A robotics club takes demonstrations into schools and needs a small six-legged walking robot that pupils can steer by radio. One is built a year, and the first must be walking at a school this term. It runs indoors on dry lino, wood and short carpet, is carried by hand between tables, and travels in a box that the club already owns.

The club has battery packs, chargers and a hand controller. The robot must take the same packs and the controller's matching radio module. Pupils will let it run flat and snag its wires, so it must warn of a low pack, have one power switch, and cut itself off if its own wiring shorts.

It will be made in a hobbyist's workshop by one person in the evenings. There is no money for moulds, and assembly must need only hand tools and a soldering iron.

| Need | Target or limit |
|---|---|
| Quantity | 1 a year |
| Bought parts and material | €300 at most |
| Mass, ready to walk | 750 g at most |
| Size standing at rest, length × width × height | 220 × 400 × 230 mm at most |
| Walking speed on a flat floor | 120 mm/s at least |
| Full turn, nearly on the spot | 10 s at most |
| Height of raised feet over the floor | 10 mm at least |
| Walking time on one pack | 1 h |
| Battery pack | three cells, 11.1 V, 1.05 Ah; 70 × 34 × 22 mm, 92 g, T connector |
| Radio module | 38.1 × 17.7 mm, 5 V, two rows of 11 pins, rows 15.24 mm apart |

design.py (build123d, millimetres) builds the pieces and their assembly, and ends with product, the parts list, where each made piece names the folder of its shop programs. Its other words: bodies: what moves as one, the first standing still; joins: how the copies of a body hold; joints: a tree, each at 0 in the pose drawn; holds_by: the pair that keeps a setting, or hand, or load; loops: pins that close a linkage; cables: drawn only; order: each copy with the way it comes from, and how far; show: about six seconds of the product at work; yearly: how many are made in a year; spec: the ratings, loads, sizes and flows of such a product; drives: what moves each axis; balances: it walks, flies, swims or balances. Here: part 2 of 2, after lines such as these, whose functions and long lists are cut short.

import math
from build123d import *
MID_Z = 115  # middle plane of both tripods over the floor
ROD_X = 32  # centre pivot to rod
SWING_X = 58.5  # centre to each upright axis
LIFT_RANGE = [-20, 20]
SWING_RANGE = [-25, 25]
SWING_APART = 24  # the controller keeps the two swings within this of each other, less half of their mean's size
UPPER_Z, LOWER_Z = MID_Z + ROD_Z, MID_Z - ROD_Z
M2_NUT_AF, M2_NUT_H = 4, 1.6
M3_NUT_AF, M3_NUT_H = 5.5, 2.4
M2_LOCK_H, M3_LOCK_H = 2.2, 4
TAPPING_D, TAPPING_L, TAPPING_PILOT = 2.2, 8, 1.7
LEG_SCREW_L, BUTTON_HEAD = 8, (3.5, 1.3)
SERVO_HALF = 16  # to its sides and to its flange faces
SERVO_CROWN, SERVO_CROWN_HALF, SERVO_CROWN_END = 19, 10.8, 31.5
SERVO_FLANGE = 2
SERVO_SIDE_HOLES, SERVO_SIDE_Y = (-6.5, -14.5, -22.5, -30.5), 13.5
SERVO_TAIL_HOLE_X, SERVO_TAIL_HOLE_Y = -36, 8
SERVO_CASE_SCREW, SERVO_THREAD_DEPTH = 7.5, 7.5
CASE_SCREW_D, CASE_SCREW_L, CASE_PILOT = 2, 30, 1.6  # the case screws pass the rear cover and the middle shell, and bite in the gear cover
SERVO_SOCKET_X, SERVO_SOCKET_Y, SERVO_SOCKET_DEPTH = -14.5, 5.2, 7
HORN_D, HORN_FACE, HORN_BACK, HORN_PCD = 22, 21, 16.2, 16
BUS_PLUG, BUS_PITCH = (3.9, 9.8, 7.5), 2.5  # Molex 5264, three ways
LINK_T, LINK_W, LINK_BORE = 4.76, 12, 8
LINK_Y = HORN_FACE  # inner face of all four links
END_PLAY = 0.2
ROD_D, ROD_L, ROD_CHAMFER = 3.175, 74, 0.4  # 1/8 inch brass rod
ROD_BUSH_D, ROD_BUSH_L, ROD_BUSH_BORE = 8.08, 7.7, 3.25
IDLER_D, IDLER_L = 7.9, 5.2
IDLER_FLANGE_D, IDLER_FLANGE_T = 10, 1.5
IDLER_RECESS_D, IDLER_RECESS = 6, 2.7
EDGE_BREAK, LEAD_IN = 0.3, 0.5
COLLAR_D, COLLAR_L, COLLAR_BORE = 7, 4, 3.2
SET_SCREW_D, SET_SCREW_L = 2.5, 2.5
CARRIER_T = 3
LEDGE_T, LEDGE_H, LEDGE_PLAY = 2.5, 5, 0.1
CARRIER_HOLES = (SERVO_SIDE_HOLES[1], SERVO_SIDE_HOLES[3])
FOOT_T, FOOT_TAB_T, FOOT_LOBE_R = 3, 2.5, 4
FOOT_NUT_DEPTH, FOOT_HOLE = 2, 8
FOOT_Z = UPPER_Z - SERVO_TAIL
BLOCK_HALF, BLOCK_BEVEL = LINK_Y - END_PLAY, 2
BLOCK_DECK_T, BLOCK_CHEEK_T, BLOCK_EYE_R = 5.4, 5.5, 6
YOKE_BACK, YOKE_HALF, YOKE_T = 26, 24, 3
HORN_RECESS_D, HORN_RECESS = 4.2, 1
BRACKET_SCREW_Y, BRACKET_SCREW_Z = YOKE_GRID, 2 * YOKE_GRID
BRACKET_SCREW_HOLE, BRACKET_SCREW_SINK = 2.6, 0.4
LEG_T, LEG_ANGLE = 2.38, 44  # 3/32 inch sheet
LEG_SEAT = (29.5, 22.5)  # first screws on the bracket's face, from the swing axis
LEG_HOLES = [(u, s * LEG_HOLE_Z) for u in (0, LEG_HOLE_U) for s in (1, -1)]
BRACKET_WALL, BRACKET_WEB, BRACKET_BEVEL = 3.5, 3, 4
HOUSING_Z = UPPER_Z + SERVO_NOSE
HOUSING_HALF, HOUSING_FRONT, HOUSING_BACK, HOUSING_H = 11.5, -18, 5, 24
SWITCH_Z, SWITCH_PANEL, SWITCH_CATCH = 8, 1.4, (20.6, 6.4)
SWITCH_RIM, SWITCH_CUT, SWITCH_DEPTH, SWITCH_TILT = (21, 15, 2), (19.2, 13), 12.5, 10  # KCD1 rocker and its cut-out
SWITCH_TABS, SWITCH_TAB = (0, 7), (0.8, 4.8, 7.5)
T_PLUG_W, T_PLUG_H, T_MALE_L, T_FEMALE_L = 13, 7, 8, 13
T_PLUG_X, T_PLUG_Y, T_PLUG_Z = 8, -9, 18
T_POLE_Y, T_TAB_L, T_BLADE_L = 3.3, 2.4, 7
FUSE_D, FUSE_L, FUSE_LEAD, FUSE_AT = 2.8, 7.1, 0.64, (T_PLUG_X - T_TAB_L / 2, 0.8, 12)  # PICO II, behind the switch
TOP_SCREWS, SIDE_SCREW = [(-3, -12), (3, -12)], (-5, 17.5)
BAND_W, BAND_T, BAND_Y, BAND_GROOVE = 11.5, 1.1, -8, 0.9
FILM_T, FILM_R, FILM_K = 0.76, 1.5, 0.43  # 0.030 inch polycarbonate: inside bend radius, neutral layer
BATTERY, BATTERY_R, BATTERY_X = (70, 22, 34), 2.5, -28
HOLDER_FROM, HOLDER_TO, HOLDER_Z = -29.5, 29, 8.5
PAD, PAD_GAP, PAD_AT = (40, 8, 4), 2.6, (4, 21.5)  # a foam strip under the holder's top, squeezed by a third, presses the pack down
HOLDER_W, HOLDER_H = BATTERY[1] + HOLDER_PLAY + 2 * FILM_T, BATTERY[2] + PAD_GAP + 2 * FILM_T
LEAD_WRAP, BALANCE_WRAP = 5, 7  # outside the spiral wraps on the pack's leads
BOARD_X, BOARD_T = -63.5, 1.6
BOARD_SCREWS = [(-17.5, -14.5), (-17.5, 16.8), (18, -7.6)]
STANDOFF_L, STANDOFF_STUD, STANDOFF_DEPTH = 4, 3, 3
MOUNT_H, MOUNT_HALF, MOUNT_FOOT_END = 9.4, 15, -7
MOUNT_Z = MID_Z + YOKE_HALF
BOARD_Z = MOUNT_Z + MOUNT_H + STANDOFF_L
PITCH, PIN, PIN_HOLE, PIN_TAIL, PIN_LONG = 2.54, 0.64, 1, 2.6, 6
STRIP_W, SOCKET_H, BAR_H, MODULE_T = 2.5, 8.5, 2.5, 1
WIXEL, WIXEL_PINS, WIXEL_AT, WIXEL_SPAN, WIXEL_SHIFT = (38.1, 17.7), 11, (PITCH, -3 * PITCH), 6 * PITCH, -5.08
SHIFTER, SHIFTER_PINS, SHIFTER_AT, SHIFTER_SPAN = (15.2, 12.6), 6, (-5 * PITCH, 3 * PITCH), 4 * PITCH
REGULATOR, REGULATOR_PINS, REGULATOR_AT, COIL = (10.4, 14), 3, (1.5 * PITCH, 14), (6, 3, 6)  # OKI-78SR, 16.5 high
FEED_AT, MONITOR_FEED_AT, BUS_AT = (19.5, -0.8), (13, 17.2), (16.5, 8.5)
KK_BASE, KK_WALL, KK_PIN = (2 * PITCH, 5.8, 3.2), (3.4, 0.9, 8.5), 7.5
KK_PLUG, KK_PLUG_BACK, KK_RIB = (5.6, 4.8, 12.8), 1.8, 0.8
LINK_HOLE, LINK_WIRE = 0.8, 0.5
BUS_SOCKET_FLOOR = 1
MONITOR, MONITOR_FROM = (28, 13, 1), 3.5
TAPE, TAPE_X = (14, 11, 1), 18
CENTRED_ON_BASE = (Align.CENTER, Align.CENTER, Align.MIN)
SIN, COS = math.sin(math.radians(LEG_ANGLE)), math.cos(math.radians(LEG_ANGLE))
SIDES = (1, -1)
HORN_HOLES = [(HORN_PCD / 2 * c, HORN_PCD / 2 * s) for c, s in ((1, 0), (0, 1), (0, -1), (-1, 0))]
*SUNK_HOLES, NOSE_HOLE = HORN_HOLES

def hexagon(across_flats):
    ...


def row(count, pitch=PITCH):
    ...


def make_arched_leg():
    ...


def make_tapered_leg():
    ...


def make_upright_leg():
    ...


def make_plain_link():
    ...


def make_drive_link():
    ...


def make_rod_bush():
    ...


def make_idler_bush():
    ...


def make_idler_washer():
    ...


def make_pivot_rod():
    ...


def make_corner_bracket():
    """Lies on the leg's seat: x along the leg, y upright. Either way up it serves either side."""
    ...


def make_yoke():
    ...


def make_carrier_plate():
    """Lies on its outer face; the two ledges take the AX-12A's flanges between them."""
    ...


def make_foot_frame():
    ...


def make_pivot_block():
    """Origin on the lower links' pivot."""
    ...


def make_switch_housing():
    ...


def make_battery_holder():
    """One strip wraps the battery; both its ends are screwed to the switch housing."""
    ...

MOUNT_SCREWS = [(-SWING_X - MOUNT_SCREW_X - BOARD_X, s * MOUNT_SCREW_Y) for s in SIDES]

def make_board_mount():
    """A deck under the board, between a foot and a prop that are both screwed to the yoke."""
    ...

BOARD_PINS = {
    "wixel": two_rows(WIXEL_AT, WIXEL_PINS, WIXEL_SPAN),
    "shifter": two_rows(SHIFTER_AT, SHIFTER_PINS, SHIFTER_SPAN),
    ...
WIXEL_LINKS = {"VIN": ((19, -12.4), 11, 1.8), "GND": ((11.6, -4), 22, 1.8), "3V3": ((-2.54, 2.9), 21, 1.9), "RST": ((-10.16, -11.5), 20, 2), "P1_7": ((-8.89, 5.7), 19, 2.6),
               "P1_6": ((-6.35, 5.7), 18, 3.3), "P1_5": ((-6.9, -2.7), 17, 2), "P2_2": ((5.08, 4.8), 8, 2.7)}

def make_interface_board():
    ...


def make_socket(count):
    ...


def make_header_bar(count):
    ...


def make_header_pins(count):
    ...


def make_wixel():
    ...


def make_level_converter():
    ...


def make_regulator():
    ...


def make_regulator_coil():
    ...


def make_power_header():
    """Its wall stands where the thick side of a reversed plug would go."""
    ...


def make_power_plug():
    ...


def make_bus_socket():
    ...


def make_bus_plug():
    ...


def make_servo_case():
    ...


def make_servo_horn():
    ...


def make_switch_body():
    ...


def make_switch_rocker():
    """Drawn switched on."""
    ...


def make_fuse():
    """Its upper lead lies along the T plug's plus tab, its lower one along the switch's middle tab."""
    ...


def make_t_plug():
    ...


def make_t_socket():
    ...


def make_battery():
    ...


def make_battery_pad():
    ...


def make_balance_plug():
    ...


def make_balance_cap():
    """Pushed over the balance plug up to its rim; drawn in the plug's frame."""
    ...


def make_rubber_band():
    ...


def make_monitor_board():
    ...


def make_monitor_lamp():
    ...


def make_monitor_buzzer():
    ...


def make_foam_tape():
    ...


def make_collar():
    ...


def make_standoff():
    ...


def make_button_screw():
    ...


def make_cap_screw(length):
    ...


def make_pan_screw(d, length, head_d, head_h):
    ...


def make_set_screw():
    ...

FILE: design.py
def make_nut(d, across_flats, height, over_insert=None):
    with BuildPart() as nut:
        with BuildSketch():
            hexagon(across_flats)
        extrude(amount=height)
        if over_insert:
            Cylinder(across_flats / 2 - 0.15, over_insert, align=CENTRED_ON_BASE)
            chamfer(nut.edges().group_by(Axis.Z)[-1], EDGE_BREAK)
        Hole(d / 2)
    return nut.part


# ======== places

X, Y, Z = Vector(1, 0, 0), Vector(0, 1, 0), Vector(0, 0, 1)


def at(point, z_dir=Z, x_dir=None):
    return Location(Plane(origin=point, x_dir=x_dir or (Y if abs(Vector(z_dir).X) > 0.9 else X), z_dir=z_dir))


CENTRE = at((0, 0, UPPER_Z), Y, Z)
LEFT, RIGHT = at((-SWING_X, 0, MID_Z), Z, -X), at((SWING_X, 0, MID_Z))
ENDS = (LEFT, RIGHT)
HOUSING = at((0, 0, HOUSING_Z))
SWITCH = HOUSING * at((0, HOUSING_FRONT, SWITCH_Z), -Y, -X)
T_PLUG = HOUSING * Pos(T_PLUG_X, T_PLUG_Y, T_PLUG_Z)
BOARD_TOP = Pos(BOARD_X, 0, BOARD_Z + BOARD_T)
MONITOR_PLACE = RIGHT * Pos(0, 0, YOKE_HALF + TAPE[2])
BALANCE_PLUG = Location((56, -20, 183), (0, -15, 0))
RODS = [(e * ROD_X, z) for e in (-1, 1) for z in (UPPER_Z, LOWER_Z)]
LINKS = [(s, z) for z in (UPPER_Z, LOWER_Z) for s in SIDES]  # drive, idler, back lower, front lower
COLLARS = [at((x, s * (LINK_Y + ROD_BUSH_L + END_PLAY + COLLAR_L / 2), z), Y * s, Z if z > MID_Z else -Z) for x, z in RODS for s in SIDES]
BRACKETS = [end * at((LEG_SEAT[0], s * LEG_SEAT[1], 0), (-SIN, -s * COS, 0), (-COS, s * SIN, 0)) for end in ENDS for s in SIDES]
IDLERS = [*(at((0, s * BLOCK_HALF, z), Y * s) for s, z in LINKS[1:]), *(end * at((0, 0, -SERVO_CROWN), -Z) for end in ENDS)]
IDLER_SEAT = Pos(0, 0, IDLER_L + IDLER_FLANGE_T - IDLER_RECESS)
# bolts through the servos' flanges; z points outward from the servo's middle plane
FLANGE_BOLTS = [*(CENTRE * at((SERVO_TAIL_HOLE_X, k * SERVO_TAIL_HOLE_Y, 0), Z * s) for s in SIDES for k in SIDES),
                *(end * at((x, k * SERVO_SIDE_Y, 0), Z * s, Y) for end in ENDS for k in SIDES for s in SIDES for x in CARRIER_HOLES)]
FOOT_BOLTS = [(a * FOOT_HOLE, b * FOOT_HOLE) for a in SIDES for b in SIDES]
# pin 1 of a bus plug lies toward its own -y; both sockets of a servo face the same way
BUS_PLUGS = [BOARD_TOP * at((*BUS_AT, BUS_SOCKET_FLOOR), Z, -X),
             *(servo * at((SERVO_SOCKET_X, s * SERVO_SOCKET_Y, SERVO_SOCKET_DEPTH - SERVO_CROWN), -Z) for servo, s in ((RIGHT, -1), (RIGHT, 1), (CENTRE, 1), (CENTRE, -1), (LEFT, 1), (LEFT, -1)))]
WIXEL_ROWS = [BOARD_TOP * Pos(WIXEL_AT[0], WIXEL_AT[1] + s * WIXEL_SPAN / 2) for s in SIDES]
SHIFTER_ROWS = [BOARD_TOP * Pos(SHIFTER_AT[0], SHIFTER_AT[1] + s * SHIFTER_SPAN / 2) for s in SIDES]
FEEDS = [BOARD_TOP * at((*FEED_AT, KK_BASE[2]), Z, Y), BOARD_TOP * at((*MONITOR_FEED_AT, KK_BASE[2]), Z, -X)]

if __name__ == "__main__":
    servo_case, servo_horn = make_servo_case(), make_servo_horn()
    arched_leg, tapered_leg, upright_leg = make_arched_leg(), make_tapered_leg(), make_upright_leg()
    bracket, yoke, carrier = make_corner_bracket(), make_yoke(), make_carrier_plate()
    plain_link, rod, rod_bush, idler_bush = make_plain_link(), make_pivot_rod(), make_rod_bush(), make_idler_bush()
    collar, set_screw, standoff, button_screw = make_collar(), make_set_screw(), make_standoff(), make_button_screw()
    m2x4, m2x6, m2x8, case_screw = make_cap_screw(4), make_cap_screw(6), make_cap_screw(8), make_pan_screw(CASE_SCREW_D, CASE_SCREW_L, 3.8, 1.6)
    m3x10, m3x12, tapping_screw = make_pan_screw(3, 10, 5.6, 2.4), make_pan_screw(3, 12, 5.6, 2.4), make_pan_screw(TAPPING_D, TAPPING_L, 4.2, 1.8)
    m2_nut, m2_lock_nut, m3_lock_nut = make_nut(2, M2_NUT_AF, M2_NUT_H), make_nut(2, M2_NUT_AF, M2_NUT_H, M2_LOCK_H), make_nut(3, M3_NUT_AF, M3_NUT_H, M3_LOCK_H)
    bus_plug, power_header, power_plug = make_bus_plug(), make_power_header(), make_power_plug()
    sockets = {n: make_socket(n) for n in (WIXEL_PINS, SHIFTER_PINS)}
    bars = {n: make_header_bar(n) for n in (WIXEL_PINS, SHIFTER_PINS)}
    pins = {n: make_header_pins(n) for n in (WIXEL_PINS, SHIFTER_PINS)}

    assembly = Compound(children=[
        *[place * servo_case for place in (CENTRE, LEFT, RIGHT)],  # Servo case
        *[place * servo_horn for place in (CENTRE, *ENDS)],  # Servo horn
        *[bolt * Pos(0, 0, SERVO_HALF - SERVO_FLANGE - M2_NUT_H) * m2_nut for bolt in FLANGE_BOLTS],  # Servo nut
        *[bolt * Pos(0, 0, SERVO_HALF + LEDGE_PLAY + LEDGE_T) * m2x8 for bolt in FLANGE_BOLTS],  # Flange screw
        Pos(0, 0, FOOT_Z) * make_foot_frame(),  # Foot frame-1
        Pos(0, 0, LOWER_Z) * make_pivot_block(),  # Pivot block-1
        *[Pos(x, y, FOOT_Z - FOOT_NUT_DEPTH) * m2_nut for x, y in FOOT_BOLTS],  # Foot nut
        *[at((x, y, FOOT_Z - FOOT_T - BLOCK_DECK_T), -Z) * m2x8 for x, y in FOOT_BOLTS],  # Block screw
        *[at((0, s * (BLOCK_HALF - BLOCK_CHEEK_T + M3_NUT_H), LOWER_Z), -Y * s, Z) * m3_lock_nut for s in SIDES],  # Pivot nut
        at((0, LINK_Y, UPPER_Z), Y) * make_drive_link(),  # Drive link-1
        *[CENTRE * Pos(x, y, HORN_FACE + LINK_T - HORN_RECESS) * m2x8 for x, y in HORN_HOLES],  # Link screw
        *[at((0, s * LINK_Y, z), Y * s) * plain_link for s, z in LINKS[1:]],  # Plain link
        *[at((e * ROD_X, s * LINK_Y, z), Y * s) * rod_bush for s, z in LINKS for e in (-1, 1)],  # Rod bush
        at((0, -SERVO_CROWN, UPPER_Z), -Y) * make_idler_washer(),  # Idler washer-1
        *[place * idler_bush for place in IDLERS],  # Idler bush
        *[place * IDLER_SEAT * m3x12 for place in IDLERS[:3]],  # Idler screw
        *[place * IDLER_SEAT * m3x10 for place in IDLERS[3:]],  # Yoke screw
        *[at((x, 0, z), Y) * rod for x, z in RODS],  # Pivot rod
        *[place * collar for place in COLLARS],  # Collar
        *[place * at((ROD_D / 2 + SET_SCREW_L, 0, 0), X) * set_screw for place in COLLARS],  # Set screw
        *[end * at((-SWING_X, s * (SERVO_HALF + CARRIER_T), 0), -Y * s) * carrier for end in ENDS for s in SIDES],  # Carrier plate
        *[end * yoke for end in ENDS],  # Yoke
        *[end * Pos(x, y, YOKE_HALF - HORN_RECESS) * m2x6 for end in ENDS for x, y in SUNK_HOLES],  # Horn screw
        RIGHT * Pos(*NOSE_HOLE, YOKE_HALF) * m2x6,  # Horn screw-7
        LEFT * Pos(*NOSE_HOLE, YOKE_HALF + FILM_T) * m2x8,  # Prop screw-1
        *[place * bracket for place in BRACKETS],  # Corner bracket
        *[end * at((YOKE_BACK - YOKE_T + BRACKET_SCREW_SINK, s * BRACKET_SCREW_Y, k * BRACKET_SCREW_Z), -X) * tapping_screw for end in ENDS for s in SIDES for k in SIDES],  # Bracket screw
        *[end * at((YOKE_BACK, 0, -MID_Z), X) * upright_leg for end in ENDS],  # Upright leg
        *[place * at((0, MID_Z, 0), -Z) * tapered_leg for place in BRACKETS[0::2]],  # Tapered leg
        *[place * Pos(0, -MID_Z, -LEG_T) * arched_leg for place in BRACKETS[1::2]],  # Arched leg
        *[place * Pos(u, z, BRACKET_WALL - M2_NUT_H) * m2_lock_nut for place in BRACKETS for u, z in LEG_HOLES],  # Leg nut
        *[place * at((u, z, -LEG_T), -Z) * button_screw for place in BRACKETS for u, z in LEG_HOLES],  # Leg screw
        HOUSING * make_switch_housing(),  # Switch housing-1
        *[at((s * SERVO_CASE_SCREW, HOUSING_FRONT, UPPER_Z + SERVO_CASE_SCREW), -Y) * case_screw for s in SIDES],  # Housing screw
        SWITCH * make_switch_body(),  # Power switch-1
        SWITCH * Pos(0, 0, SWITCH_RIM[2] / 2) * make_switch_rocker(),  # Switch rocker-1
        HOUSING * Pos(FUSE_AT) * make_fuse(),  # Fuse-1
        T_PLUG * make_t_plug(),  # T plug-1
        T_PLUG * Pos(T_MALE_L, 0, 0) * make_t_socket(),  # T socket-1
        HOUSING * Pos(0, BAND_Y, HOUSING_H - BAND_GROOVE) * make_rubber_band(),  # Rubber band-1
        HOUSING * make_battery_holder(),  # Battery holder-1
        *[HOUSING * Pos(x, y, HOUSING_H + FILM_T) * tapping_screw for x, y in TOP_SCREWS],  # Holder screw
        HOUSING * at((-HOUSING_HALF - FILM_T, *SIDE_SCREW), -X) * tapping_screw,  # Holder screw-3
        HOUSING * Pos(*PAD_AT, HOLDER_Z + HOLDER_H - FILM_T) * make_battery_pad(),  # Battery pad-1
        HOUSING * Pos(BATTERY_X, HOUSING_BACK + HOLDER_W / 2, HOLDER_Z + FILM_T) * make_battery(),  # Battery-1
        BALANCE_PLUG * make_balance_plug(),  # Balance plug-1
        BALANCE_PLUG * make_balance_cap(),  # Balance cap-1
        Pos(BOARD_X, 0, MOUNT_Z) * make_board_mount(),  # Board mount-1
        *[Pos(BOARD_X + x, y, MOUNT_Z - YOKE_T) * m2_nut for x, y in MOUNT_SCREWS],  # Mount nut
        *[Pos(BOARD_X + x, y, MOUNT_Z + FILM_T) * m2x6 for x, y in MOUNT_SCREWS],  # Mount screw
        *[Pos(BOARD_X + x, y, MOUNT_Z + MOUNT_H) * standoff for x, y in BOARD_SCREWS],  # Standoff
        Pos(BOARD_X, 0, BOARD_Z) * make_interface_board(),  # Interface board-1
        *[BOARD_TOP * Pos(x, y) * m2x4 for x, y in BOARD_SCREWS],  # Board screw
        *[at((BOARD_X + x, y, MOUNT_Z + MOUNT_H - FILM_T), -Z, Y) * m2_nut for x, y in BOARD_SCREWS],  # Standoff nut
        *[place * sockets[WIXEL_PINS] for place in WIXEL_ROWS],  # Wixel socket
        *[place * Pos(0, 0, SOCKET_H) * bars[WIXEL_PINS] for place in WIXEL_ROWS],  # Wixel header
        *[place * Pos(0, 0, SOCKET_H) * pins[WIXEL_PINS] for place in WIXEL_ROWS],  # Wixel pins
        BOARD_TOP * Pos(*WIXEL_AT, SOCKET_H + BAR_H) * make_wixel(),  # Wixel-1
        *[place * sockets[SHIFTER_PINS] for place in SHIFTER_ROWS],  # Converter socket
        *[place * Pos(0, 0, SOCKET_H) * bars[SHIFTER_PINS] for place in SHIFTER_ROWS],  # Converter header
        *[place * Pos(0, 0, SOCKET_H) * pins[SHIFTER_PINS] for place in SHIFTER_ROWS],  # Converter pins
        BOARD_TOP * Pos(*SHIFTER_AT, SOCKET_H + BAR_H) * make_level_converter(),  # Level converter-1
        BOARD_TOP * Pos(*REGULATOR_AT) * make_regulator(),  # Regulator-1
        BOARD_TOP * Pos(*REGULATOR_AT) * make_regulator_coil(),  # Regulator coil-1
        *[place * power_header for place in FEEDS],  # Power header
        *[place * power_plug for place in FEEDS],  # Power plug
        BOARD_TOP * Pos(*BUS_AT) * make_bus_socket(),  # Bus socket-1
        *[place * bus_plug for place in BUS_PLUGS],  # Bus plug
        RIGHT * Pos(TAPE_X, 0, YOKE_HALF) * make_foam_tape(),  # Foam tape-1
        MONITOR_PLACE * make_monitor_board(),  # Battery monitor-1
        MONITOR_PLACE * make_monitor_lamp(),  # Monitor lamp-1
        MONITOR_PLACE * make_monitor_buzzer(),  # Monitor buzzer-1
    ])


# ======== wiring

def point(place, *local):
    return tuple((place * Pos(*local)).position)


def wire(d, colour, stations):
    """A wire through stations (body, point); it passes each in the direction halfway between those of the runs before and after it."""
    spots = [Vector(p) for _, p in stations]
    runs = [(b - a).normalized() for a, b in zip(spots, spots[1:])]
    ways = [(a + b).normalized() for a, b in zip([runs[0], *runs], [*runs, runs[-1]])]
    return {"d": d, "finish": colour + " plastic", "through": [[body, [round(v, 2) for v in p], [round(v, 3) for v in way]] for (body, _), p, way in zip(stations, spots, ways)]}


def leaving(body, plug, k):
    """Core k of a bus plug: -1 ground (pin 1), 0 supply (pin 2), 1 data (pin 3)."""
    return [(body, point(BUS_PLUGS[plug], 0, k * BUS_PITCH, BUS_PLUG[2] + out)) for out in (-1, 1.5)]


def beside(way, k):
    """way: (body, point, step from wire to wire)."""
    return [(body, Vector(p) + Vector(step) * k) for body, p, step in way]


def bus_lead(start, end, way, cores=(-1, 0, 1)):
    """start, end: (body, plug). The lead is wired pin to pin."""
    return [wire(1.3, "black", [*leaving(*start, k), *beside(way, k), *leaving(*end, k)[::-1]]) for k in cores]


def in_housing(*points):
    return on("centre", *(point(HOUSING, *p) for p in points))


def from_switch(y):
    """From the switch's outer tab to the housing's window."""
    return in_housing((-SWITCH_TABS[1] - SWITCH_TAB[0] / 2, y, 6.5), (-10.5, y, 6.3))


def from_minus(y, side):
    """From over (1) or under (-1) the T plug's minus tab, round its plus tab and under the switch's tabs to the window."""
    z = T_PLUG_Z + 1.2 * side
    return in_housing((T_PLUG_X - T_TAB_L / 2, T_PLUG_Y - T_POLE_Y, z), (5.9, -10.2, z), (3.2, -7.2, z - 0.1), (2.4, y - 1.1, z - 1.5), (2.8, y, 12.5), (2.6, y, 7.5), (-2, y, 3.1), (-6, y, 2.9), (-10.5, y, 3.2))


def at_feed(plug, k):
    """Plus is k = 1, minus k = -1."""
    return on("left tripod", *(point(FEEDS[plug], k * PITCH / 2, 0, KK_PLUG[2] + out) for out in (2, 0)))


def wixel_link(hole, pin, depth):
    start, end = Vector(hole), Vector(BOARD_PINS["wixel"][pin - 1])
    step = (end - start).normalized() * min(1.6, (end - start).length / 5)
    spots = [start, start - Z * 0.5, *(p - Z * depth for p in (start + step, start + 2 * step, end - 2 * step, end - step)), end - Z * (PIN_TAIL - BOARD_T)]
    return wire(LINK_WIRE, "white", on("left tripod", *(p + Vector(BOARD_X, 0, BOARD_Z) for p in spots)))


FEED_WAY = [("centre", (-16, -5.5, 158), (0, 0, 1)), ("centre", (-22, -11, 156.5), (0.4, 0.2, 0.9)), ("centre", (-25, -15.5, 163), (-0.5, 0.8, 0)), ("centre", (-24, -11, 173), (-0.9, 0.3, -0.3)),
            ("left tripod", (-37, -2.5, 180), (0, 0.7, -0.7))]
LEFT_FEED_WAY = [("centre", (-15.3, -1.5, 153), (-0.7, 0, 0)), ("centre", (-15.3, 0, 135), (-0.5, 0.5, 0)), ("centre", (-15.2, 0, 110), (0, 0.7, 0)), ("centre", (-16, 0, 92), (0, 0.7, 0)),
                 ("left carrier", (-24, 2, 81), (0, 0.7, 0)), ("left carrier", (-37, 5, 81), (0, 0.8, 0))]
MONITOR_WAY = [("left tripod", (-46, 15, 178), (-0.4, 0, 0.5)), ("left tripod", (-39, 8, 174), (0.4, 0, 0.5)), ("centre", (-31, -2, 160.5), (0.4, 0, 0.5)), ("centre", (-27, -15, 154.5), (0.4, 0, 0.5)),
               ("centre", (-17, -25, 153.5), (0.4, 0, 0.5))]
T_RED, T_BLACK = (point(T_PLUG, T_MALE_L + T_FEMALE_L, s * T_POLE_Y, 0) for s in SIDES)
BALANCE_WAY = [((45.5, 17, 168), (0, 1.3, 0)), ((50, 16.5, 171), (0.3, 1.3, 0)), ((54, 14, 181), (1, 0.9, 0)), ((59, 7, 189), (1.3, 0.4, 0)), ((62, -4, 191), (1.4, 0, 0)), ((58, -14, 190), (1.8, -0.4, 0.2))]
JUMPER_WAYS = {"outer jumper": [(-20, 8.5, 3.6), (-23, 5.5, 5.8), (-23.6, 0.5, 6), (-19.5, -3, 6), (-13, -4.4, 5.8), (-8.9, -4.8, 3.8)],
               "inner jumper": [(-19.9, 5.4, 2.4), (-22.4, 2.8, 4.3), (-21, -0.8, 4.5), (-16.5, -1.8, 4.5), (-12, -2.5, 3.4)]}
MONITOR_RED, MONITOR_BLACK = (point(MONITOR_PLACE, MONITOR_FROM, s * 1.3, MONITOR[2]) for s in SIDES)


def on(body, *points):
    return [(body, p) for p in points]


def copies(piece, first, last=None):
    return [f"{piece}-{k}" for k in range(first, (last or first) + 1)]


def each(piece, end, count, before=0):
    """The copies of a piece that belong to the left (0) or right (1) end."""
    return copies(piece, before + end * count + 1, before + (end + 1) * count)


def put(names, way, travel=15):
    return {"put": [names] if isinstance(names, str) else names, "from": list(way), "travel": travel}


def bracket_way(bracket, along, inward):
    return [round(v, 2) for v in Vector(point(BRACKETS[bracket], along, 0, inward)) - BRACKETS[bracket].position]


def end_steps(end):
    """A servo, its carrier plates and its tripod's frame are built aside."""
    out, name = X * (2 * end - 1), ("left", "right")[end]
    side = Z.cross(out)
    nuts, screws = each("Servo nut", end, 8, 4), each("Flange screw", end, 8, 4)
    plates, brackets, bracket_screws = each("Carrier plate", end, 2), each("Corner bracket", end, 2), each("Bracket screw", end, 4)
    horn_screws = each("Horn screw", end, 3) + ["Horn screw-7" if end else "Prop screw-1"]
    mount = [] if end else [{"group": "mount", "steps": [{"put": ["Board mount-1"]}, put(copies("Standoff", 1, 3), Z), put(copies("Standoff nut", 1, 3), -Z, 3)]},
                            put("@mount", Z), put(copies("Mount nut", 1, 2), -Z, 5), put(copies("Mount screw", 1, 2), Z)]
    steps = [{"group": f"{name} yoke", "steps": [
        {"put": [f"Yoke-{end + 1}"]}, put(f"Upright leg-{end + 1}", out),
        *(step for k in range(2) for step in (put(brackets[k], out, 30), put(bracket_screws[2 * k:2 * k + 2], -out))), *mount]}]
    steps.append({"group": f"{name} end", "steps": [
        {"put": [f"Servo case-{end + 2}", f"Servo horn-{end + 2}"]}, put(nuts[:4], side, 8), put(nuts[4:], -side, 8),
        put(plates[0], side), put(plates[1], -side), put(screws[0:2] + screws[4:6], Z), put(screws[2:4] + screws[6:8], -Z),
        put(f"@{name} yoke", out, 45), put(horn_screws, Z), put(f"Idler bush-{end + 4}", -Z), put(f"Yoke screw-{end + 1}", -Z)]})
    return steps


def link_steps(k, link):
    return {"group": f"link {k + 1}", "steps": [{"put": [link]}, put(each("Rod bush", k, 2), Y * -LINKS[k][0])]}


def module_steps(name, board):
    return {"group": name.lower(), "steps": [{"put": [board]}, *(put([f"{name} header-{k}", f"{name} pins-{k}"], -Z) for k in (1, 2))]}


def gait(left, right, seconds, cycles):
    steps = [step for s in SIDES for step in ({"move": {"lift": s * STEP}, "seconds": 0.2}, {"move": {"left swing": s * left, "right swing": s * right}, "seconds": seconds})]
    return [*steps * cycles, {"move": {"lift": 0, "left swing": 0, "right swing": 0}, "seconds": 0.3}]


def tapped(d, pitch, start, end):
    return {"male": False, "d": d, "pitch": pitch, "from": list(start), "to": list(end)}


def threaded(d, pitch, start, end):
    return {**tapped(d, pitch, start, end), "male": True}


def made(folder, material, finish, **more):
    return {"folder": folder, "material": material, "finish": finish, **more}


def bought(name, material, finish, grams, **more):
    return {"bought": name, "material": material, "finish": finish, "grams": grams, **more}


def hinge(name, on_body, moves, where, axis, reach):
    return {"name": name, "type": "hinge", "on": on_body, "moves": moves, "at": list(where), "axis": list(axis), "range": reach}


ACETAL, YELLOW, PALE_YELLOW, BLACK, WHITE = "acetal (POM)", "#dcc936 plastic", "#d5cd72 plastic", "#141416 plastic", "white plastic"
SERVO = "Dynamixel AX-12A bus servo, 12 V, 1.5 N m stall, 254:1, with potentiometer and driver"
ROCKER = "KCD1 snap-in power switch with plain rocker, 1-pole, 10 A"
REGULATOR_NAME = "upright step-down regulator module, 78xx pin-out, 5 V 1.5 A"
MONITOR_NAME = "three-cell low-voltage monitor with lamp and buzzer"
LINK_BODIES = ["drive link", "idler link", "back lower link", "front lower link"]
LINK_COPIES = ["Drive link-1", *copies("Plain link", 1, 3)]
END_NAMES = ("left", "right")
ON_BOARD = ["Board mount-1", *copies("Mount nut", 1, 2), *copies("Mount screw", 1, 2), "Prop screw-1", *copies("Standoff", 1, 3), *copies("Standoff nut", 1, 3), "Interface board-1", *copies("Board screw", 1, 3),
            *(f"{name} {part}-{k}" for name in ("Wixel", "Converter") for part in ("socket", "header", "pins") for k in (1, 2)), "Wixel-1", "Level converter-1",
            "Regulator-1", "Regulator coil-1", *(f"Power {part}-{k}" for part in ("header", "plug") for k in (1, 2)), "Bus socket-1", "Bus plug-1"]
MONITOR_PARTS = ["Battery monitor-1", "Monitor lamp-1", "Monitor buzzer-1"]
STEP, STRIDE, TURN = 12, 22, SWING_APART / 2  # the gait's lift, and its swing in walking and in turning on the spot

product = {
    "name": "A three-servo six-legged walking robot",
    "yearly": 1,
    "pieces": {
        "Arched leg": made("arched_leg", ACETAL, BLACK),
        "Tapered leg": made("tapered_leg", ACETAL, BLACK),
        "Upright leg": made("upright_leg", ACETAL, BLACK),
        "Drive link": made("drive_link", ACETAL, BLACK),
        "Plain link": made("plain_link", ACETAL, BLACK),
        "Rod bush": made("rod_bush", ACETAL, WHITE),
        "Idler bush": made("idler_bush", ACETAL, WHITE),
        "Idler washer": made("idler_washer", ACETAL, WHITE),
        "Pivot rod": made("pivot_rod", "brass C360", "brass"),
        "Corner bracket": made("corner_bracket", "ABS", YELLOW),
        "Carrier plate": made("carrier_plate", "ABS", YELLOW),
        "Pivot block": made("pivot_block", "ABS", YELLOW),
        "Switch housing": made("switch_housing", "ABS", YELLOW),
        "Balance cap": made("balance_cap", "ABS", YELLOW),
        "Yoke": made("yoke", "ABS", PALE_YELLOW),
        "Foot frame": made("foot_frame", "ABS", PALE_YELLOW),
        "Battery holder": made("battery_holder", "PC", "clear", flexible=True),
        "Board mount": made("board_mount", "PC", "clear"),
        "Interface board": made("interface_board", "FR4", "#c9a45c plastic"),
        "Servo case": bought(SERVO, "PA6", "#1c1c1e plastic", 52, threads=[tapped(3, 0.5, (0, 0, -SERVO_CROWN), (0, 0, SERVO_THREAD_DEPTH - SERVO_CROWN))]),
        "Servo horn": bought(SERVO, "PA6", "#1c1c1e plastic", 2.6, threads=[tapped(2, 0.4, (x, y, HORN_FACE), (x, y, HORN_BACK)) for x, y in HORN_HOLES]),
        "Collar": bought("shaft collar for 1/8 inch rod, 7 x 4, plated", "brass", "nickel", 0.9, threads=[tapped(SET_SCREW_D, 0.45, (COLLAR_D / 2, 0, 0), (COLLAR_BORE / 2, 0, 0))]),
        "Set screw": {"bought": "ISO4026 M2.5x2.5", "finish": "blackened steel"},
        **{name: {"bought": "ISO4762 M2x8", "finish": "blackened steel"} for name in ("Flange screw", "Block screw", "Link screw", "Prop screw")},
        "Board screw": {"bought": "ISO4762 M2x4", "finish": "blackened steel"},
        # Two of the centre servo's own case screws give way to these, which are longer by the skirt and close the case again
        "Housing screw": {"bought": f"TAPPING {CASE_SCREW_D}x{CASE_SCREW_L}", "finish": "blackened steel"},
        **{name: {"bought": "ISO4762 M2x6", "finish": "blackened steel"} for name in ("Horn screw", "Mount screw")},
        **{name: {"bought": "TAPPING 2.2x8", "finish": "blackened steel"} for name in ("Bracket screw", "Holder screw")},
        **{name: {"bought": "ISO4032 M2"} for name in ("Servo nut", "Foot nut", "Mount nut", "Standoff nut")},  # their screws are bought with a nylon locking patch
        "Leg screw": bought(f"button head socket screw M2x{LEG_SCREW_L}", "stainless steel 304", "stainless steel", 0.22, threads=[threaded(2, 0.4, (0, 0, 0), (0, 0, -LEG_SCREW_L))]),
        "Leg nut": {"bought": "ISO10511 M2"},
        "Idler screw": {"bought": "ISO7045 M3x12", "finish": "blackened steel"},
        "Yoke screw": {"bought": "ISO7045 M3x10", "finish": "blackened steel"},
        "Pivot nut": {"bought": "ISO10511 M3"},
        "Standoff": bought(f"male-female hexagon standoff M2 x {STANDOFF_L} + {STANDOFF_STUD}, 4 across flats, brass", "brass", "brass", 0.45,
                           threads=[threaded(2, 0.4, (0, 0, 0), (0, 0, -STANDOFF_STUD)), tapped(2, 0.4, (0, 0, STANDOFF_L), (0, 0, STANDOFF_L - STANDOFF_DEPTH))]),
        "Power switch": bought(ROCKER, "pa66", "black plastic", 3),
        "Switch rocker": bought(ROCKER, "pa66", "black plastic", 1),
        "Fuse": bought("axial fuse PICO II, fast, 5 A, 125 V, breaks 300 A", "epoxy", "#3f8f4f plastic", 0.3),
        "T plug": bought("T battery connector, male, 40 A", "PA6", "#8c2a34 plastic", 2),
        "T socket": bought("T battery connector, female, 40 A", "PA6", "#8c2a34 plastic", 2.5),
        "Battery": bought("lithium polymer battery pack 3S, 11.1 V 1.05 Ah", "lithium polymer", "#e6c83c plastic", 92),
        "Battery pad": bought(f"self-adhesive closed-cell foam strip {PAD[1]} x {PAD[2]}, cut to {PAD[0]}", "foam", "white rubber", 0.2),
        "Balance plug": bought("JST XH plug, 4 ways", "PA6", WHITE, 0.4),
        "Rubber band": bought("rubber band 11.5 wide", "rubber", "#3f7fc0 rubber", 1.3),
        "Wixel": bought("Pololu Wixel controller module with 2.4 GHz radio, 5 V", "FR4", "#1f8a5c plastic", 3.2),
        "Level converter": bought("logic level converter module 3.3 V to 5 V", "FR4", "#c8383c plastic", 0.8),
        "Regulator": bought(REGULATOR_NAME, "FR4", "#17553f plastic", 0.6),
        "Regulator coil": bought(REGULATOR_NAME, "ferrite", "light grey plastic", 0.4),
        **{f"{name} socket": bought(f"socket strip cut to {n} ways, 2.54 mm pitch", "PBT-GF30", "black plastic", round(0.043 * n, 2)) for name, n in (("Wixel", WIXEL_PINS), ("Converter", SHIFTER_PINS))},
        **{f"{name} {part}": bought(f"breakaway pin strip cut to {n} ways, 2.54 mm pitch", material, finish, round(0.03 * n, 2))
           for name, n in (("Wixel", WIXEL_PINS), ("Converter", SHIFTER_PINS)) for part, material, finish in (("header", "PBT-GF30", "black plastic"), ("pins", "brass", "tin"))},
        "Power header": bought("KK 254 polarised friction-lock header, 2 ways, 4 A", "PA6", "black plastic", 0.2),
        "Power plug": bought("KK 254 polarised crimp plug, 2 ways, 4 A", "PA6", "#d8322a plastic", 0.4),
        "Bus socket": bought("Molex 5267 socket, 3 ways, 3 A", "PA6", WHITE, 0.3),
        "Bus plug": bought("Molex 5264 plug, 3 ways, 3 A", "PA6", WHITE, 0.3),
        "Foam tape": bought("double-sided foam tape 1 mm", "foam", "light grey rubber", 0.05),
        "Battery monitor": bought(MONITOR_NAME, "FR4", "#4a86c0 plastic", 1.2),
        "Monitor lamp": bought(MONITOR_NAME, "PC", "#9fdcff plastic", 0.3),
        "Monitor buzzer": bought(MONITOR_NAME, "ABS", "#1e222c plastic", 1.5),
    },
    "bodies": {
        "centre": ["Servo case-1"],
        **{body: [LINK_COPIES[k], *each("Rod bush", k, 2), *([] if k else ["Servo horn-1", *copies("Link screw", 1, 4)])] for k, body in enumerate(LINK_BODIES)},
        # The rods and their collars go with the carriers, though they are free to turn in them
        **{f"{name} carrier": [f"Servo case-{e + 2}", *each("Carrier plate", e, 2), *each("Servo nut", e, 8, 4), *each("Flange screw", e, 8, 4), f"Idler bush-{e + 4}", f"Yoke screw-{e + 1}",
                               *each("Pivot rod", e, 2), *each("Collar", e, 4), *each("Set screw", e, 4), *(copies("Bus plug", 2, 3) if e else copies("Bus plug", 6, 7))] for e, name in enumerate(END_NAMES)},
        **{f"{name} tripod": [f"Servo horn-{e + 2}", *(f"{piece}-{e + 1}" for piece in ("Yoke", "Upright leg", "Tapered leg", "Arched leg")), *each("Horn screw", e, 3), *each("Corner bracket", e, 2),
                              *each("Bracket screw", e, 4), *each("Leg screw", e, 8), *each("Leg nut", e, 8), *(["Horn screw-7", "Foam tape-1", *MONITOR_PARTS] if e else ON_BOARD)] for e, name in enumerate(END_NAMES)},
        "rocker": ["Switch rocker-1"],
    },
    "joins": [
        *([bush, link, "press"] for k, link in enumerate(LINK_COPIES) for bush in each("Rod bush", k, 2)),
        # The T plug's and the switch's tabs are sleeved, and epoxy holds the plug and the wires but leaves the fuse free; neither is drawn
        # Plugs and modules hold by their sprung contacts and pull out by hand
        ["Power switch-1", "Switch housing-1", "snap"], ["T plug-1", "Switch housing-1", "glue"], ["T socket-1", "T plug-1", "press"],
        ["Fuse-1", "Power switch-1", "solder"], ["Fuse-1", "T plug-1", "solder"],
        ["Battery pad-1", "Battery holder-1", "glue"],
        ["Balance cap-1", "Balance plug-1", "press"],
        *([f"{name} socket-{k}", "Interface board-1", "solder"] for name in ("Wixel", "Converter") for k in (1, 2)),
        *([f"{name} pins-{k}", board, "solder"] for name, board in (("Wixel", "Wixel-1"), ("Converter", "Level converter-1")) for k in (1, 2)),
        *([f"{name} pins-{k}", f"{name} socket-{k}", "press"] for name in ("Wixel", "Converter") for k in (1, 2)),
        *(join for k in (1, 2) for join in ([f"Power header-{k}", "Interface board-1", "solder"], [f"Power plug-{k}", f"Power header-{k}", "press"])),
        ["Regulator-1", "Interface board-1", "solder"], ["Bus socket-1", "Interface board-1", "solder"],
        ["Regulator coil-1", "Regulator-1", "solder"], *([name, MONITOR_PARTS[0], "solder"] for name in MONITOR_PARTS[1:]),
        *([f"Bus plug-{k + 1}", seat, "press"] for k, seat in enumerate(["Bus socket-1", "Servo case-3", "Servo case-3", "Servo case-1", "Servo case-1", "Servo case-2", "Servo case-2"])),
        ["Foam tape-1", "Yoke-2", "glue"], ["Foam tape-1", "Battery monitor-1", "glue"],
    ],
    "joints": [
        hinge("lift", "centre", "drive link", (0, LINK_Y, UPPER_Z), Y, LIFT_RANGE),
        *(hinge(f"{body} pivot", "centre", body, (0, s * LINK_Y, z), Y, LIFT_RANGE) for body, (s, z) in zip(LINK_BODIES[1:], LINKS[1:])),
        *(hinge(f"{name} rod", "drive link", f"{name} carrier", (e * ROD_X, LINK_Y, UPPER_Z), Y, LIFT_RANGE) for name, e in zip(END_NAMES, (-1, 1))),
        # The long legs cross, so the two swings can't be set freely: within SWING_APART the legs clear by 4.5 at every lift, in a stride by 14, in a turn on the spot by 9.
        *(hinge(f"{name} swing", f"{name} carrier", f"{name} tripod", (e * SWING_X, 0, MID_Z), Z, SWING_RANGE) for name, e in zip(END_NAMES, (-1, 1))),
        {**hinge("power switch", "centre", "rocker", point(SWITCH, 0, 0, SWITCH_RIM[2] / 2), Z, [0, 2 * SWITCH_TILT]), "holds_by": ["Power switch-1", "Switch rocker-1"]},
    ],
    "loops": [{"between": [body, f"{name} carrier"], "at": [e * ROD_X, s * LINK_Y, z], "axis": list(Y)}
              for body, (s, z) in zip(LINK_BODIES[1:], LINKS[1:]) for name, e in zip(END_NAMES, (-1, 1))],
    # At 11.1 V an AX-12A stalls at 1.4 N m and bears about a fifth of that for good.
    "drives": [{"joint": joint, "by": [f"Servo case-{k + 1}", f"Servo horn-{k + 1}"], "rated": 0.3, "peak": 1.4, "speed": 330, "brake": False}
               for k, joint in enumerate(("lift", "left swing", "right swing"))],
    "balances": True,

    # Battery rail, 11.1 V, 4.3 A with all three servos stalled at 1.4 A: pack > T connector > 5 A fuse > rocker switch (10 A, in the plus lead; the only stop) > two pairs.
    #   Red and black pair, 2.9 A: keyed plug J1 (4 A) > bus socket J3 (3 A) > lead 1, 2.8 A > right servo > lead 2, 1.4 A > centre servo.
    # Black pair, 1.4 A: down between the servos > the left servo's second socket. Lead 3 brings that servo only ground and data, so no contact feeds more than two.
    #   Keyed plug J2 on the board > thin pair > monitor. J1 and J2 lie on the same rails, so their plugs may change places.
    #   Each servo holds its own motor driver and potentiometer; the data wire is the half-duplex bus from buffer U1.
    # 5 V rail, 1.5 A: J1 > diode > regulator A3 > Wixel, buffer and the converter's high side.
    # 3.3 V rail, 0.1 A: the Wixel's own regulator > the converter's low side and the bootloader button.
    # A blown fuse is unsoldered through the housing's open back, once the holder's three screws are out.
    # The two white jumpers take the bus direction from the Wixel to the converter, and from there to the buffer.
    "cables": [
        # The pack's two thick leads, 3.4 across, are drawn in their wraps
        wire(LEAD_WRAP, "red", on("centre", (45.5, 14.5, 194), (53, 15, 194.5), (67, 15, 192), (73, 4, 183.5), (61, -4, 178), (46, -4.5, 176), (35, -5.7, 172), T_RED)),
        wire(LEAD_WRAP, "black", on("centre", (45.5, 19.5, 195.5), (53, 20.5, 197), (66, 22, 195), (76, 18, 187), (73, 8, 177), (60, -2, 172), (46, -10.5, 171.5), (35, -12.3, 172), T_BLACK)),
        *(wire(1.2, colour, on("centre", *(Vector(p) + Vector(step) * k for p, step in BALANCE_WAY), point(BALANCE_PLUG, k * BUS_PITCH, 0, 3.5), point(BALANCE_PLUG, k * BUS_PITCH, 0, 0)))
          for colour, k in zip(("red", "blue", "yellow", "black"), row(4, 1))),
        wire(BALANCE_WRAP, "black", on("centre", *(p for p, _ in BALANCE_WAY[1:]), point(BALANCE_PLUG, 0, 0, 4.5))),  # wrap round all four
        *(wire(1.1, "white", on("left tripod", *(point(BOARD_TOP, *p) for p in ((*BOARD_PINS[name][0], 0), *way, (*BOARD_PINS[name][1], 0))))) for name, way in JUMPER_WAYS.items()),
        *(wixel_link(*link) for link in WIXEL_LINKS.values()),
        *(wire(4.4, "black", on("centre", tab, Vector(tab) + X * 9)) for tab in (T_RED, T_BLACK)),  # shrink sleeves
        wire(1.6, "red", [*from_switch(-3.7), *beside(FEED_WAY, 1), *at_feed(0, 1)]),
        wire(1.6, "black", [*from_minus(-3.7, -1), *beside(FEED_WAY, -1), *at_feed(0, -1)]),
        wire(1.3, "black", [*from_switch(-1), *beside(LEFT_FEED_WAY, 1), *leaving("left carrier", 6, 0)[::-1]]),
        wire(1.3, "black", [*from_minus(-1.8, 1), *beside(LEFT_FEED_WAY, -1), *leaving("left carrier", 6, -1)[::-1]]),
        wire(1.1, "red", [*at_feed(1, 1)[::-1], *beside(MONITOR_WAY, 1), *on("centre", (-12, -30, 148), (-6, -32, 138), (10, -37, 132.5)),
                          *on("right carrier", (42, -39, 137), (53, -32, 147), (56, -22, 162), (45, -9, 166), (38, -2, 157)), *on("right tripod", (49, 0, 148), (58, 1.3, 143), MONITOR_RED)]),
        wire(1.1, "black", [*at_feed(1, -1)[::-1], *beside(MONITOR_WAY, -1), *on("centre", (-12, -28.5, 147), (-5, -30, 137), (7, -31.5, 133.5)),
                            *on("right carrier", (35, -31, 133.5), (47, -25, 139), (44, -12, 151)), *on("right tripod", (50, -3, 148), (58, -1.3, 143), MONITOR_BLACK)]),
        *bus_lead(("left tripod", 0), ("right carrier", 1), [
            ("left tripod", (-48, 1.5, 176.5), (1.4, 0, 0)), ("left tripod", (-43, -21, 181.5), (1.4, 0, 0)), ("centre", (-37, -42, 178), (1.4, 0, 0)), ("centre", (-27, -43, 158), (1.3, 0, 0.5)),
            ("centre", (-10, -36, 131), (1.2, 0, 0.8)), ("centre", (6, -33, 113), (0.8, 1, 0.6)), ("right carrier", (23, -29, 100), (0, 1.4, 0)), ("right carrier", (33, -28.3, 94.5), (0, 1.4, 0)),
            ("right carrier", (39.2, -28.3, 87.5), (0, 1.4, 0)), ("right carrier", (36, -27.5, 79.6), (0, 1.1, 1)), ("right carrier", (33.5, -20, 76.3), (1.4, 0, 0)),
            ("right carrier", (39, -9, 80), (1.1, -0.9, 0)), ("right carrier", (43.7, -5.5, 88), (0, -2, 0))]),
        *bus_lead(("centre", 3), ("right carrier", 2), [
            ("centre", (7, -27, 122), (-1.7, 0, -0.3)), ("centre", (12, -27.3, 106), (-0.9, 1, -0.5)), ("right carrier", (23, -28.3, 97), (0, 1.4, 0)), ("right carrier", (32.8, -28.3, 92.9), (0, 1.4, 0)),
            ("right carrier", (37.5, -28.3, 87.5), (0, 1.4, 0)), ("right carrier", (33.2, -28.4, 82), (0, 1.4, 0)), ("right carrier", (27.5, -24.2, 79), (1.1, 0.9, 0)),
            ("right carrier", (29, -10, 78), (1.4, -0.3, 0)), ("right carrier", (38, 3, 81), (0.7, -1.3, 0)), ("right carrier", (43.7, 5, 88), (0, -2, 0))]),
        *bus_lead(("centre", 4), ("left carrier", 5), [
            ("centre", (-4, -26, 123), (-1.2, 0, 0)), ("centre", (4, -26, 110), (-0.6, 0, -0.5)), ("centre", (13, -22.5, 101), (0, 0, -0.8)), ("centre", (15.3, -14, 94), (0, -0.5, -0.6)),
            ("centre", (10, -8, 85), (0, -0.8, 0)), ("centre", (-16, -6, 80), (0, 0, -1.1)), ("left carrier", (-37, -5, 81), (0, 1.6, 0))], cores=(-1, 1)),
    ],
    # Each nut is set into its pocket just before its screw, and held there until the thread takes it.
    # Each bracket is pushed against the edge of the upright leg's wing while its screws are tightened; a wing that holds it off the yoke is sanded to fit.
    # The lower idler screws are tightened once the linkage rocks freely; modules are pressed in with a finger under the board
    "order": [
        {"put": ["Servo case-1", "Servo horn-1"]},
        put(copies("Servo nut", 1, 4), -Z, 8),
        {"group": "foot", "steps": [{"put": ["Pivot block-1"]}, put("Foot frame-1", Z), put(copies("Foot nut", 1, 4), Z), put(copies("Block screw", 1, 4), -Z)]},
        put("@foot", -Z), put(copies("Flange screw", 1, 2), Y), put(copies("Flange screw", 3, 4), -Y),
        {"group": "switch", "steps": [{"put": ["Switch housing-1"]}, put(["Power switch-1", "Switch rocker-1"], -Y, 25), put("T plug-1", X), {"put": ["Fuse-1"], "path": [[0, 8, 0], [0, 2.6, 0.9], [0, 0, 25]]}]},
        put("@switch", Z), put(copies("Housing screw", 1, 2), -Y, 35),
        *(link_steps(k, link) for k, link in enumerate(LINK_COPIES)),
        put("@link 1", Y), put(copies("Link screw", 1, 4), Y), put("Idler washer-1", -Y),
        *(step for k, (s, z) in enumerate(LINKS[1:], 1) for step in (
            put(f"@link {k + 1}", Y * s), put(f"Idler bush-{k}", Y * s), *([put(f"Pivot nut-{k - 1}", Y * -s, 5)] if z == LOWER_Z else []), put(f"Idler screw-{k}", Y * s))),
        *end_steps(0), *end_steps(1), put("@left end", -X, 40), put("@right end", X, 40),
        put(copies("Pivot rod", 1, 4), Y, 80), put(copies("Collar", 1, 8)[0::2], Y), put(copies("Collar", 1, 8)[1::2], -Y),
        put(copies("Set screw", 1, 2) + copies("Set screw", 5, 6), Z), put(copies("Set screw", 3, 4) + copies("Set screw", 7, 8), -Z),
        {"group": "holder", "steps": [{"put": ["Battery holder-1"]}, {"put": ["Battery pad-1"], "path": [[0, 0, -2], [60, 0, 0]]}]},
        put("Rubber band-1", Z), put("@holder", Y, 30), put(copies("Holder screw", 1, 2), Z, 7), put("Holder screw-3", -X, 10),
        {"group": "board", "steps": [{"put": ["Interface board-1"]}, *(put(f"{name} socket-{k}", Z) for name in ("Wixel", "Converter") for k in (1, 2)), put(["Regulator-1", "Regulator coil-1"], Z),
                                     put(copies("Power header", 1, 2), Z), put("Bus socket-1", Z)]},
        put("@board", Z), put(copies("Board screw", 1, 3), Z),
        module_steps("Wixel", "Wixel-1"), put("@wixel", Z), module_steps("Converter", "Level converter-1"), put("@converter", Z),
        put(copies("Power plug", 1, 2), Z), put("Bus plug-1", Z), put(copies("Bus plug", 2, 3) + copies("Bus plug", 6, 7), -Z), put(copies("Bus plug", 4, 5), -Y),
        put("Foam tape-1", Z), put(MONITOR_PARTS, Z),
        *(step for k, leg in ((0, "Tapered leg-1"), (2, "Tapered leg-2"), (1, "Arched leg-1"), (3, "Arched leg-2"))
          for step in (put(leg, Z, 150), {"put": each("Leg nut", k, 4), "path": [bracket_way(k, 0, 2), bracket_way(k, 30, 0)]}, put(each("Leg screw", k, 4), bracket_way(k, 0, -1)))),
        put("Battery-1", X, 70), put("T socket-1", X),  # both plugs come on the pack's leads, which are wrapped beforehand
        {"group": "balance", "steps": [{"put": ["Balance plug-1"]}, put("Balance cap-1", Vector(point(BALANCE_PLUG, 0, 0, -1)) - BALANCE_PLUG.position)]}, put("@balance", Z),
    ],
    "show": [*gait(STRIDE, STRIDE, 0.4, 3), *gait(-TURN, TURN, 0.3, 2)],
    "spec": {"grams": 628, "volts": 11.1, "watts": 8, "run_hours": 1},  # the watts are an estimate, from the pack and the run time
}
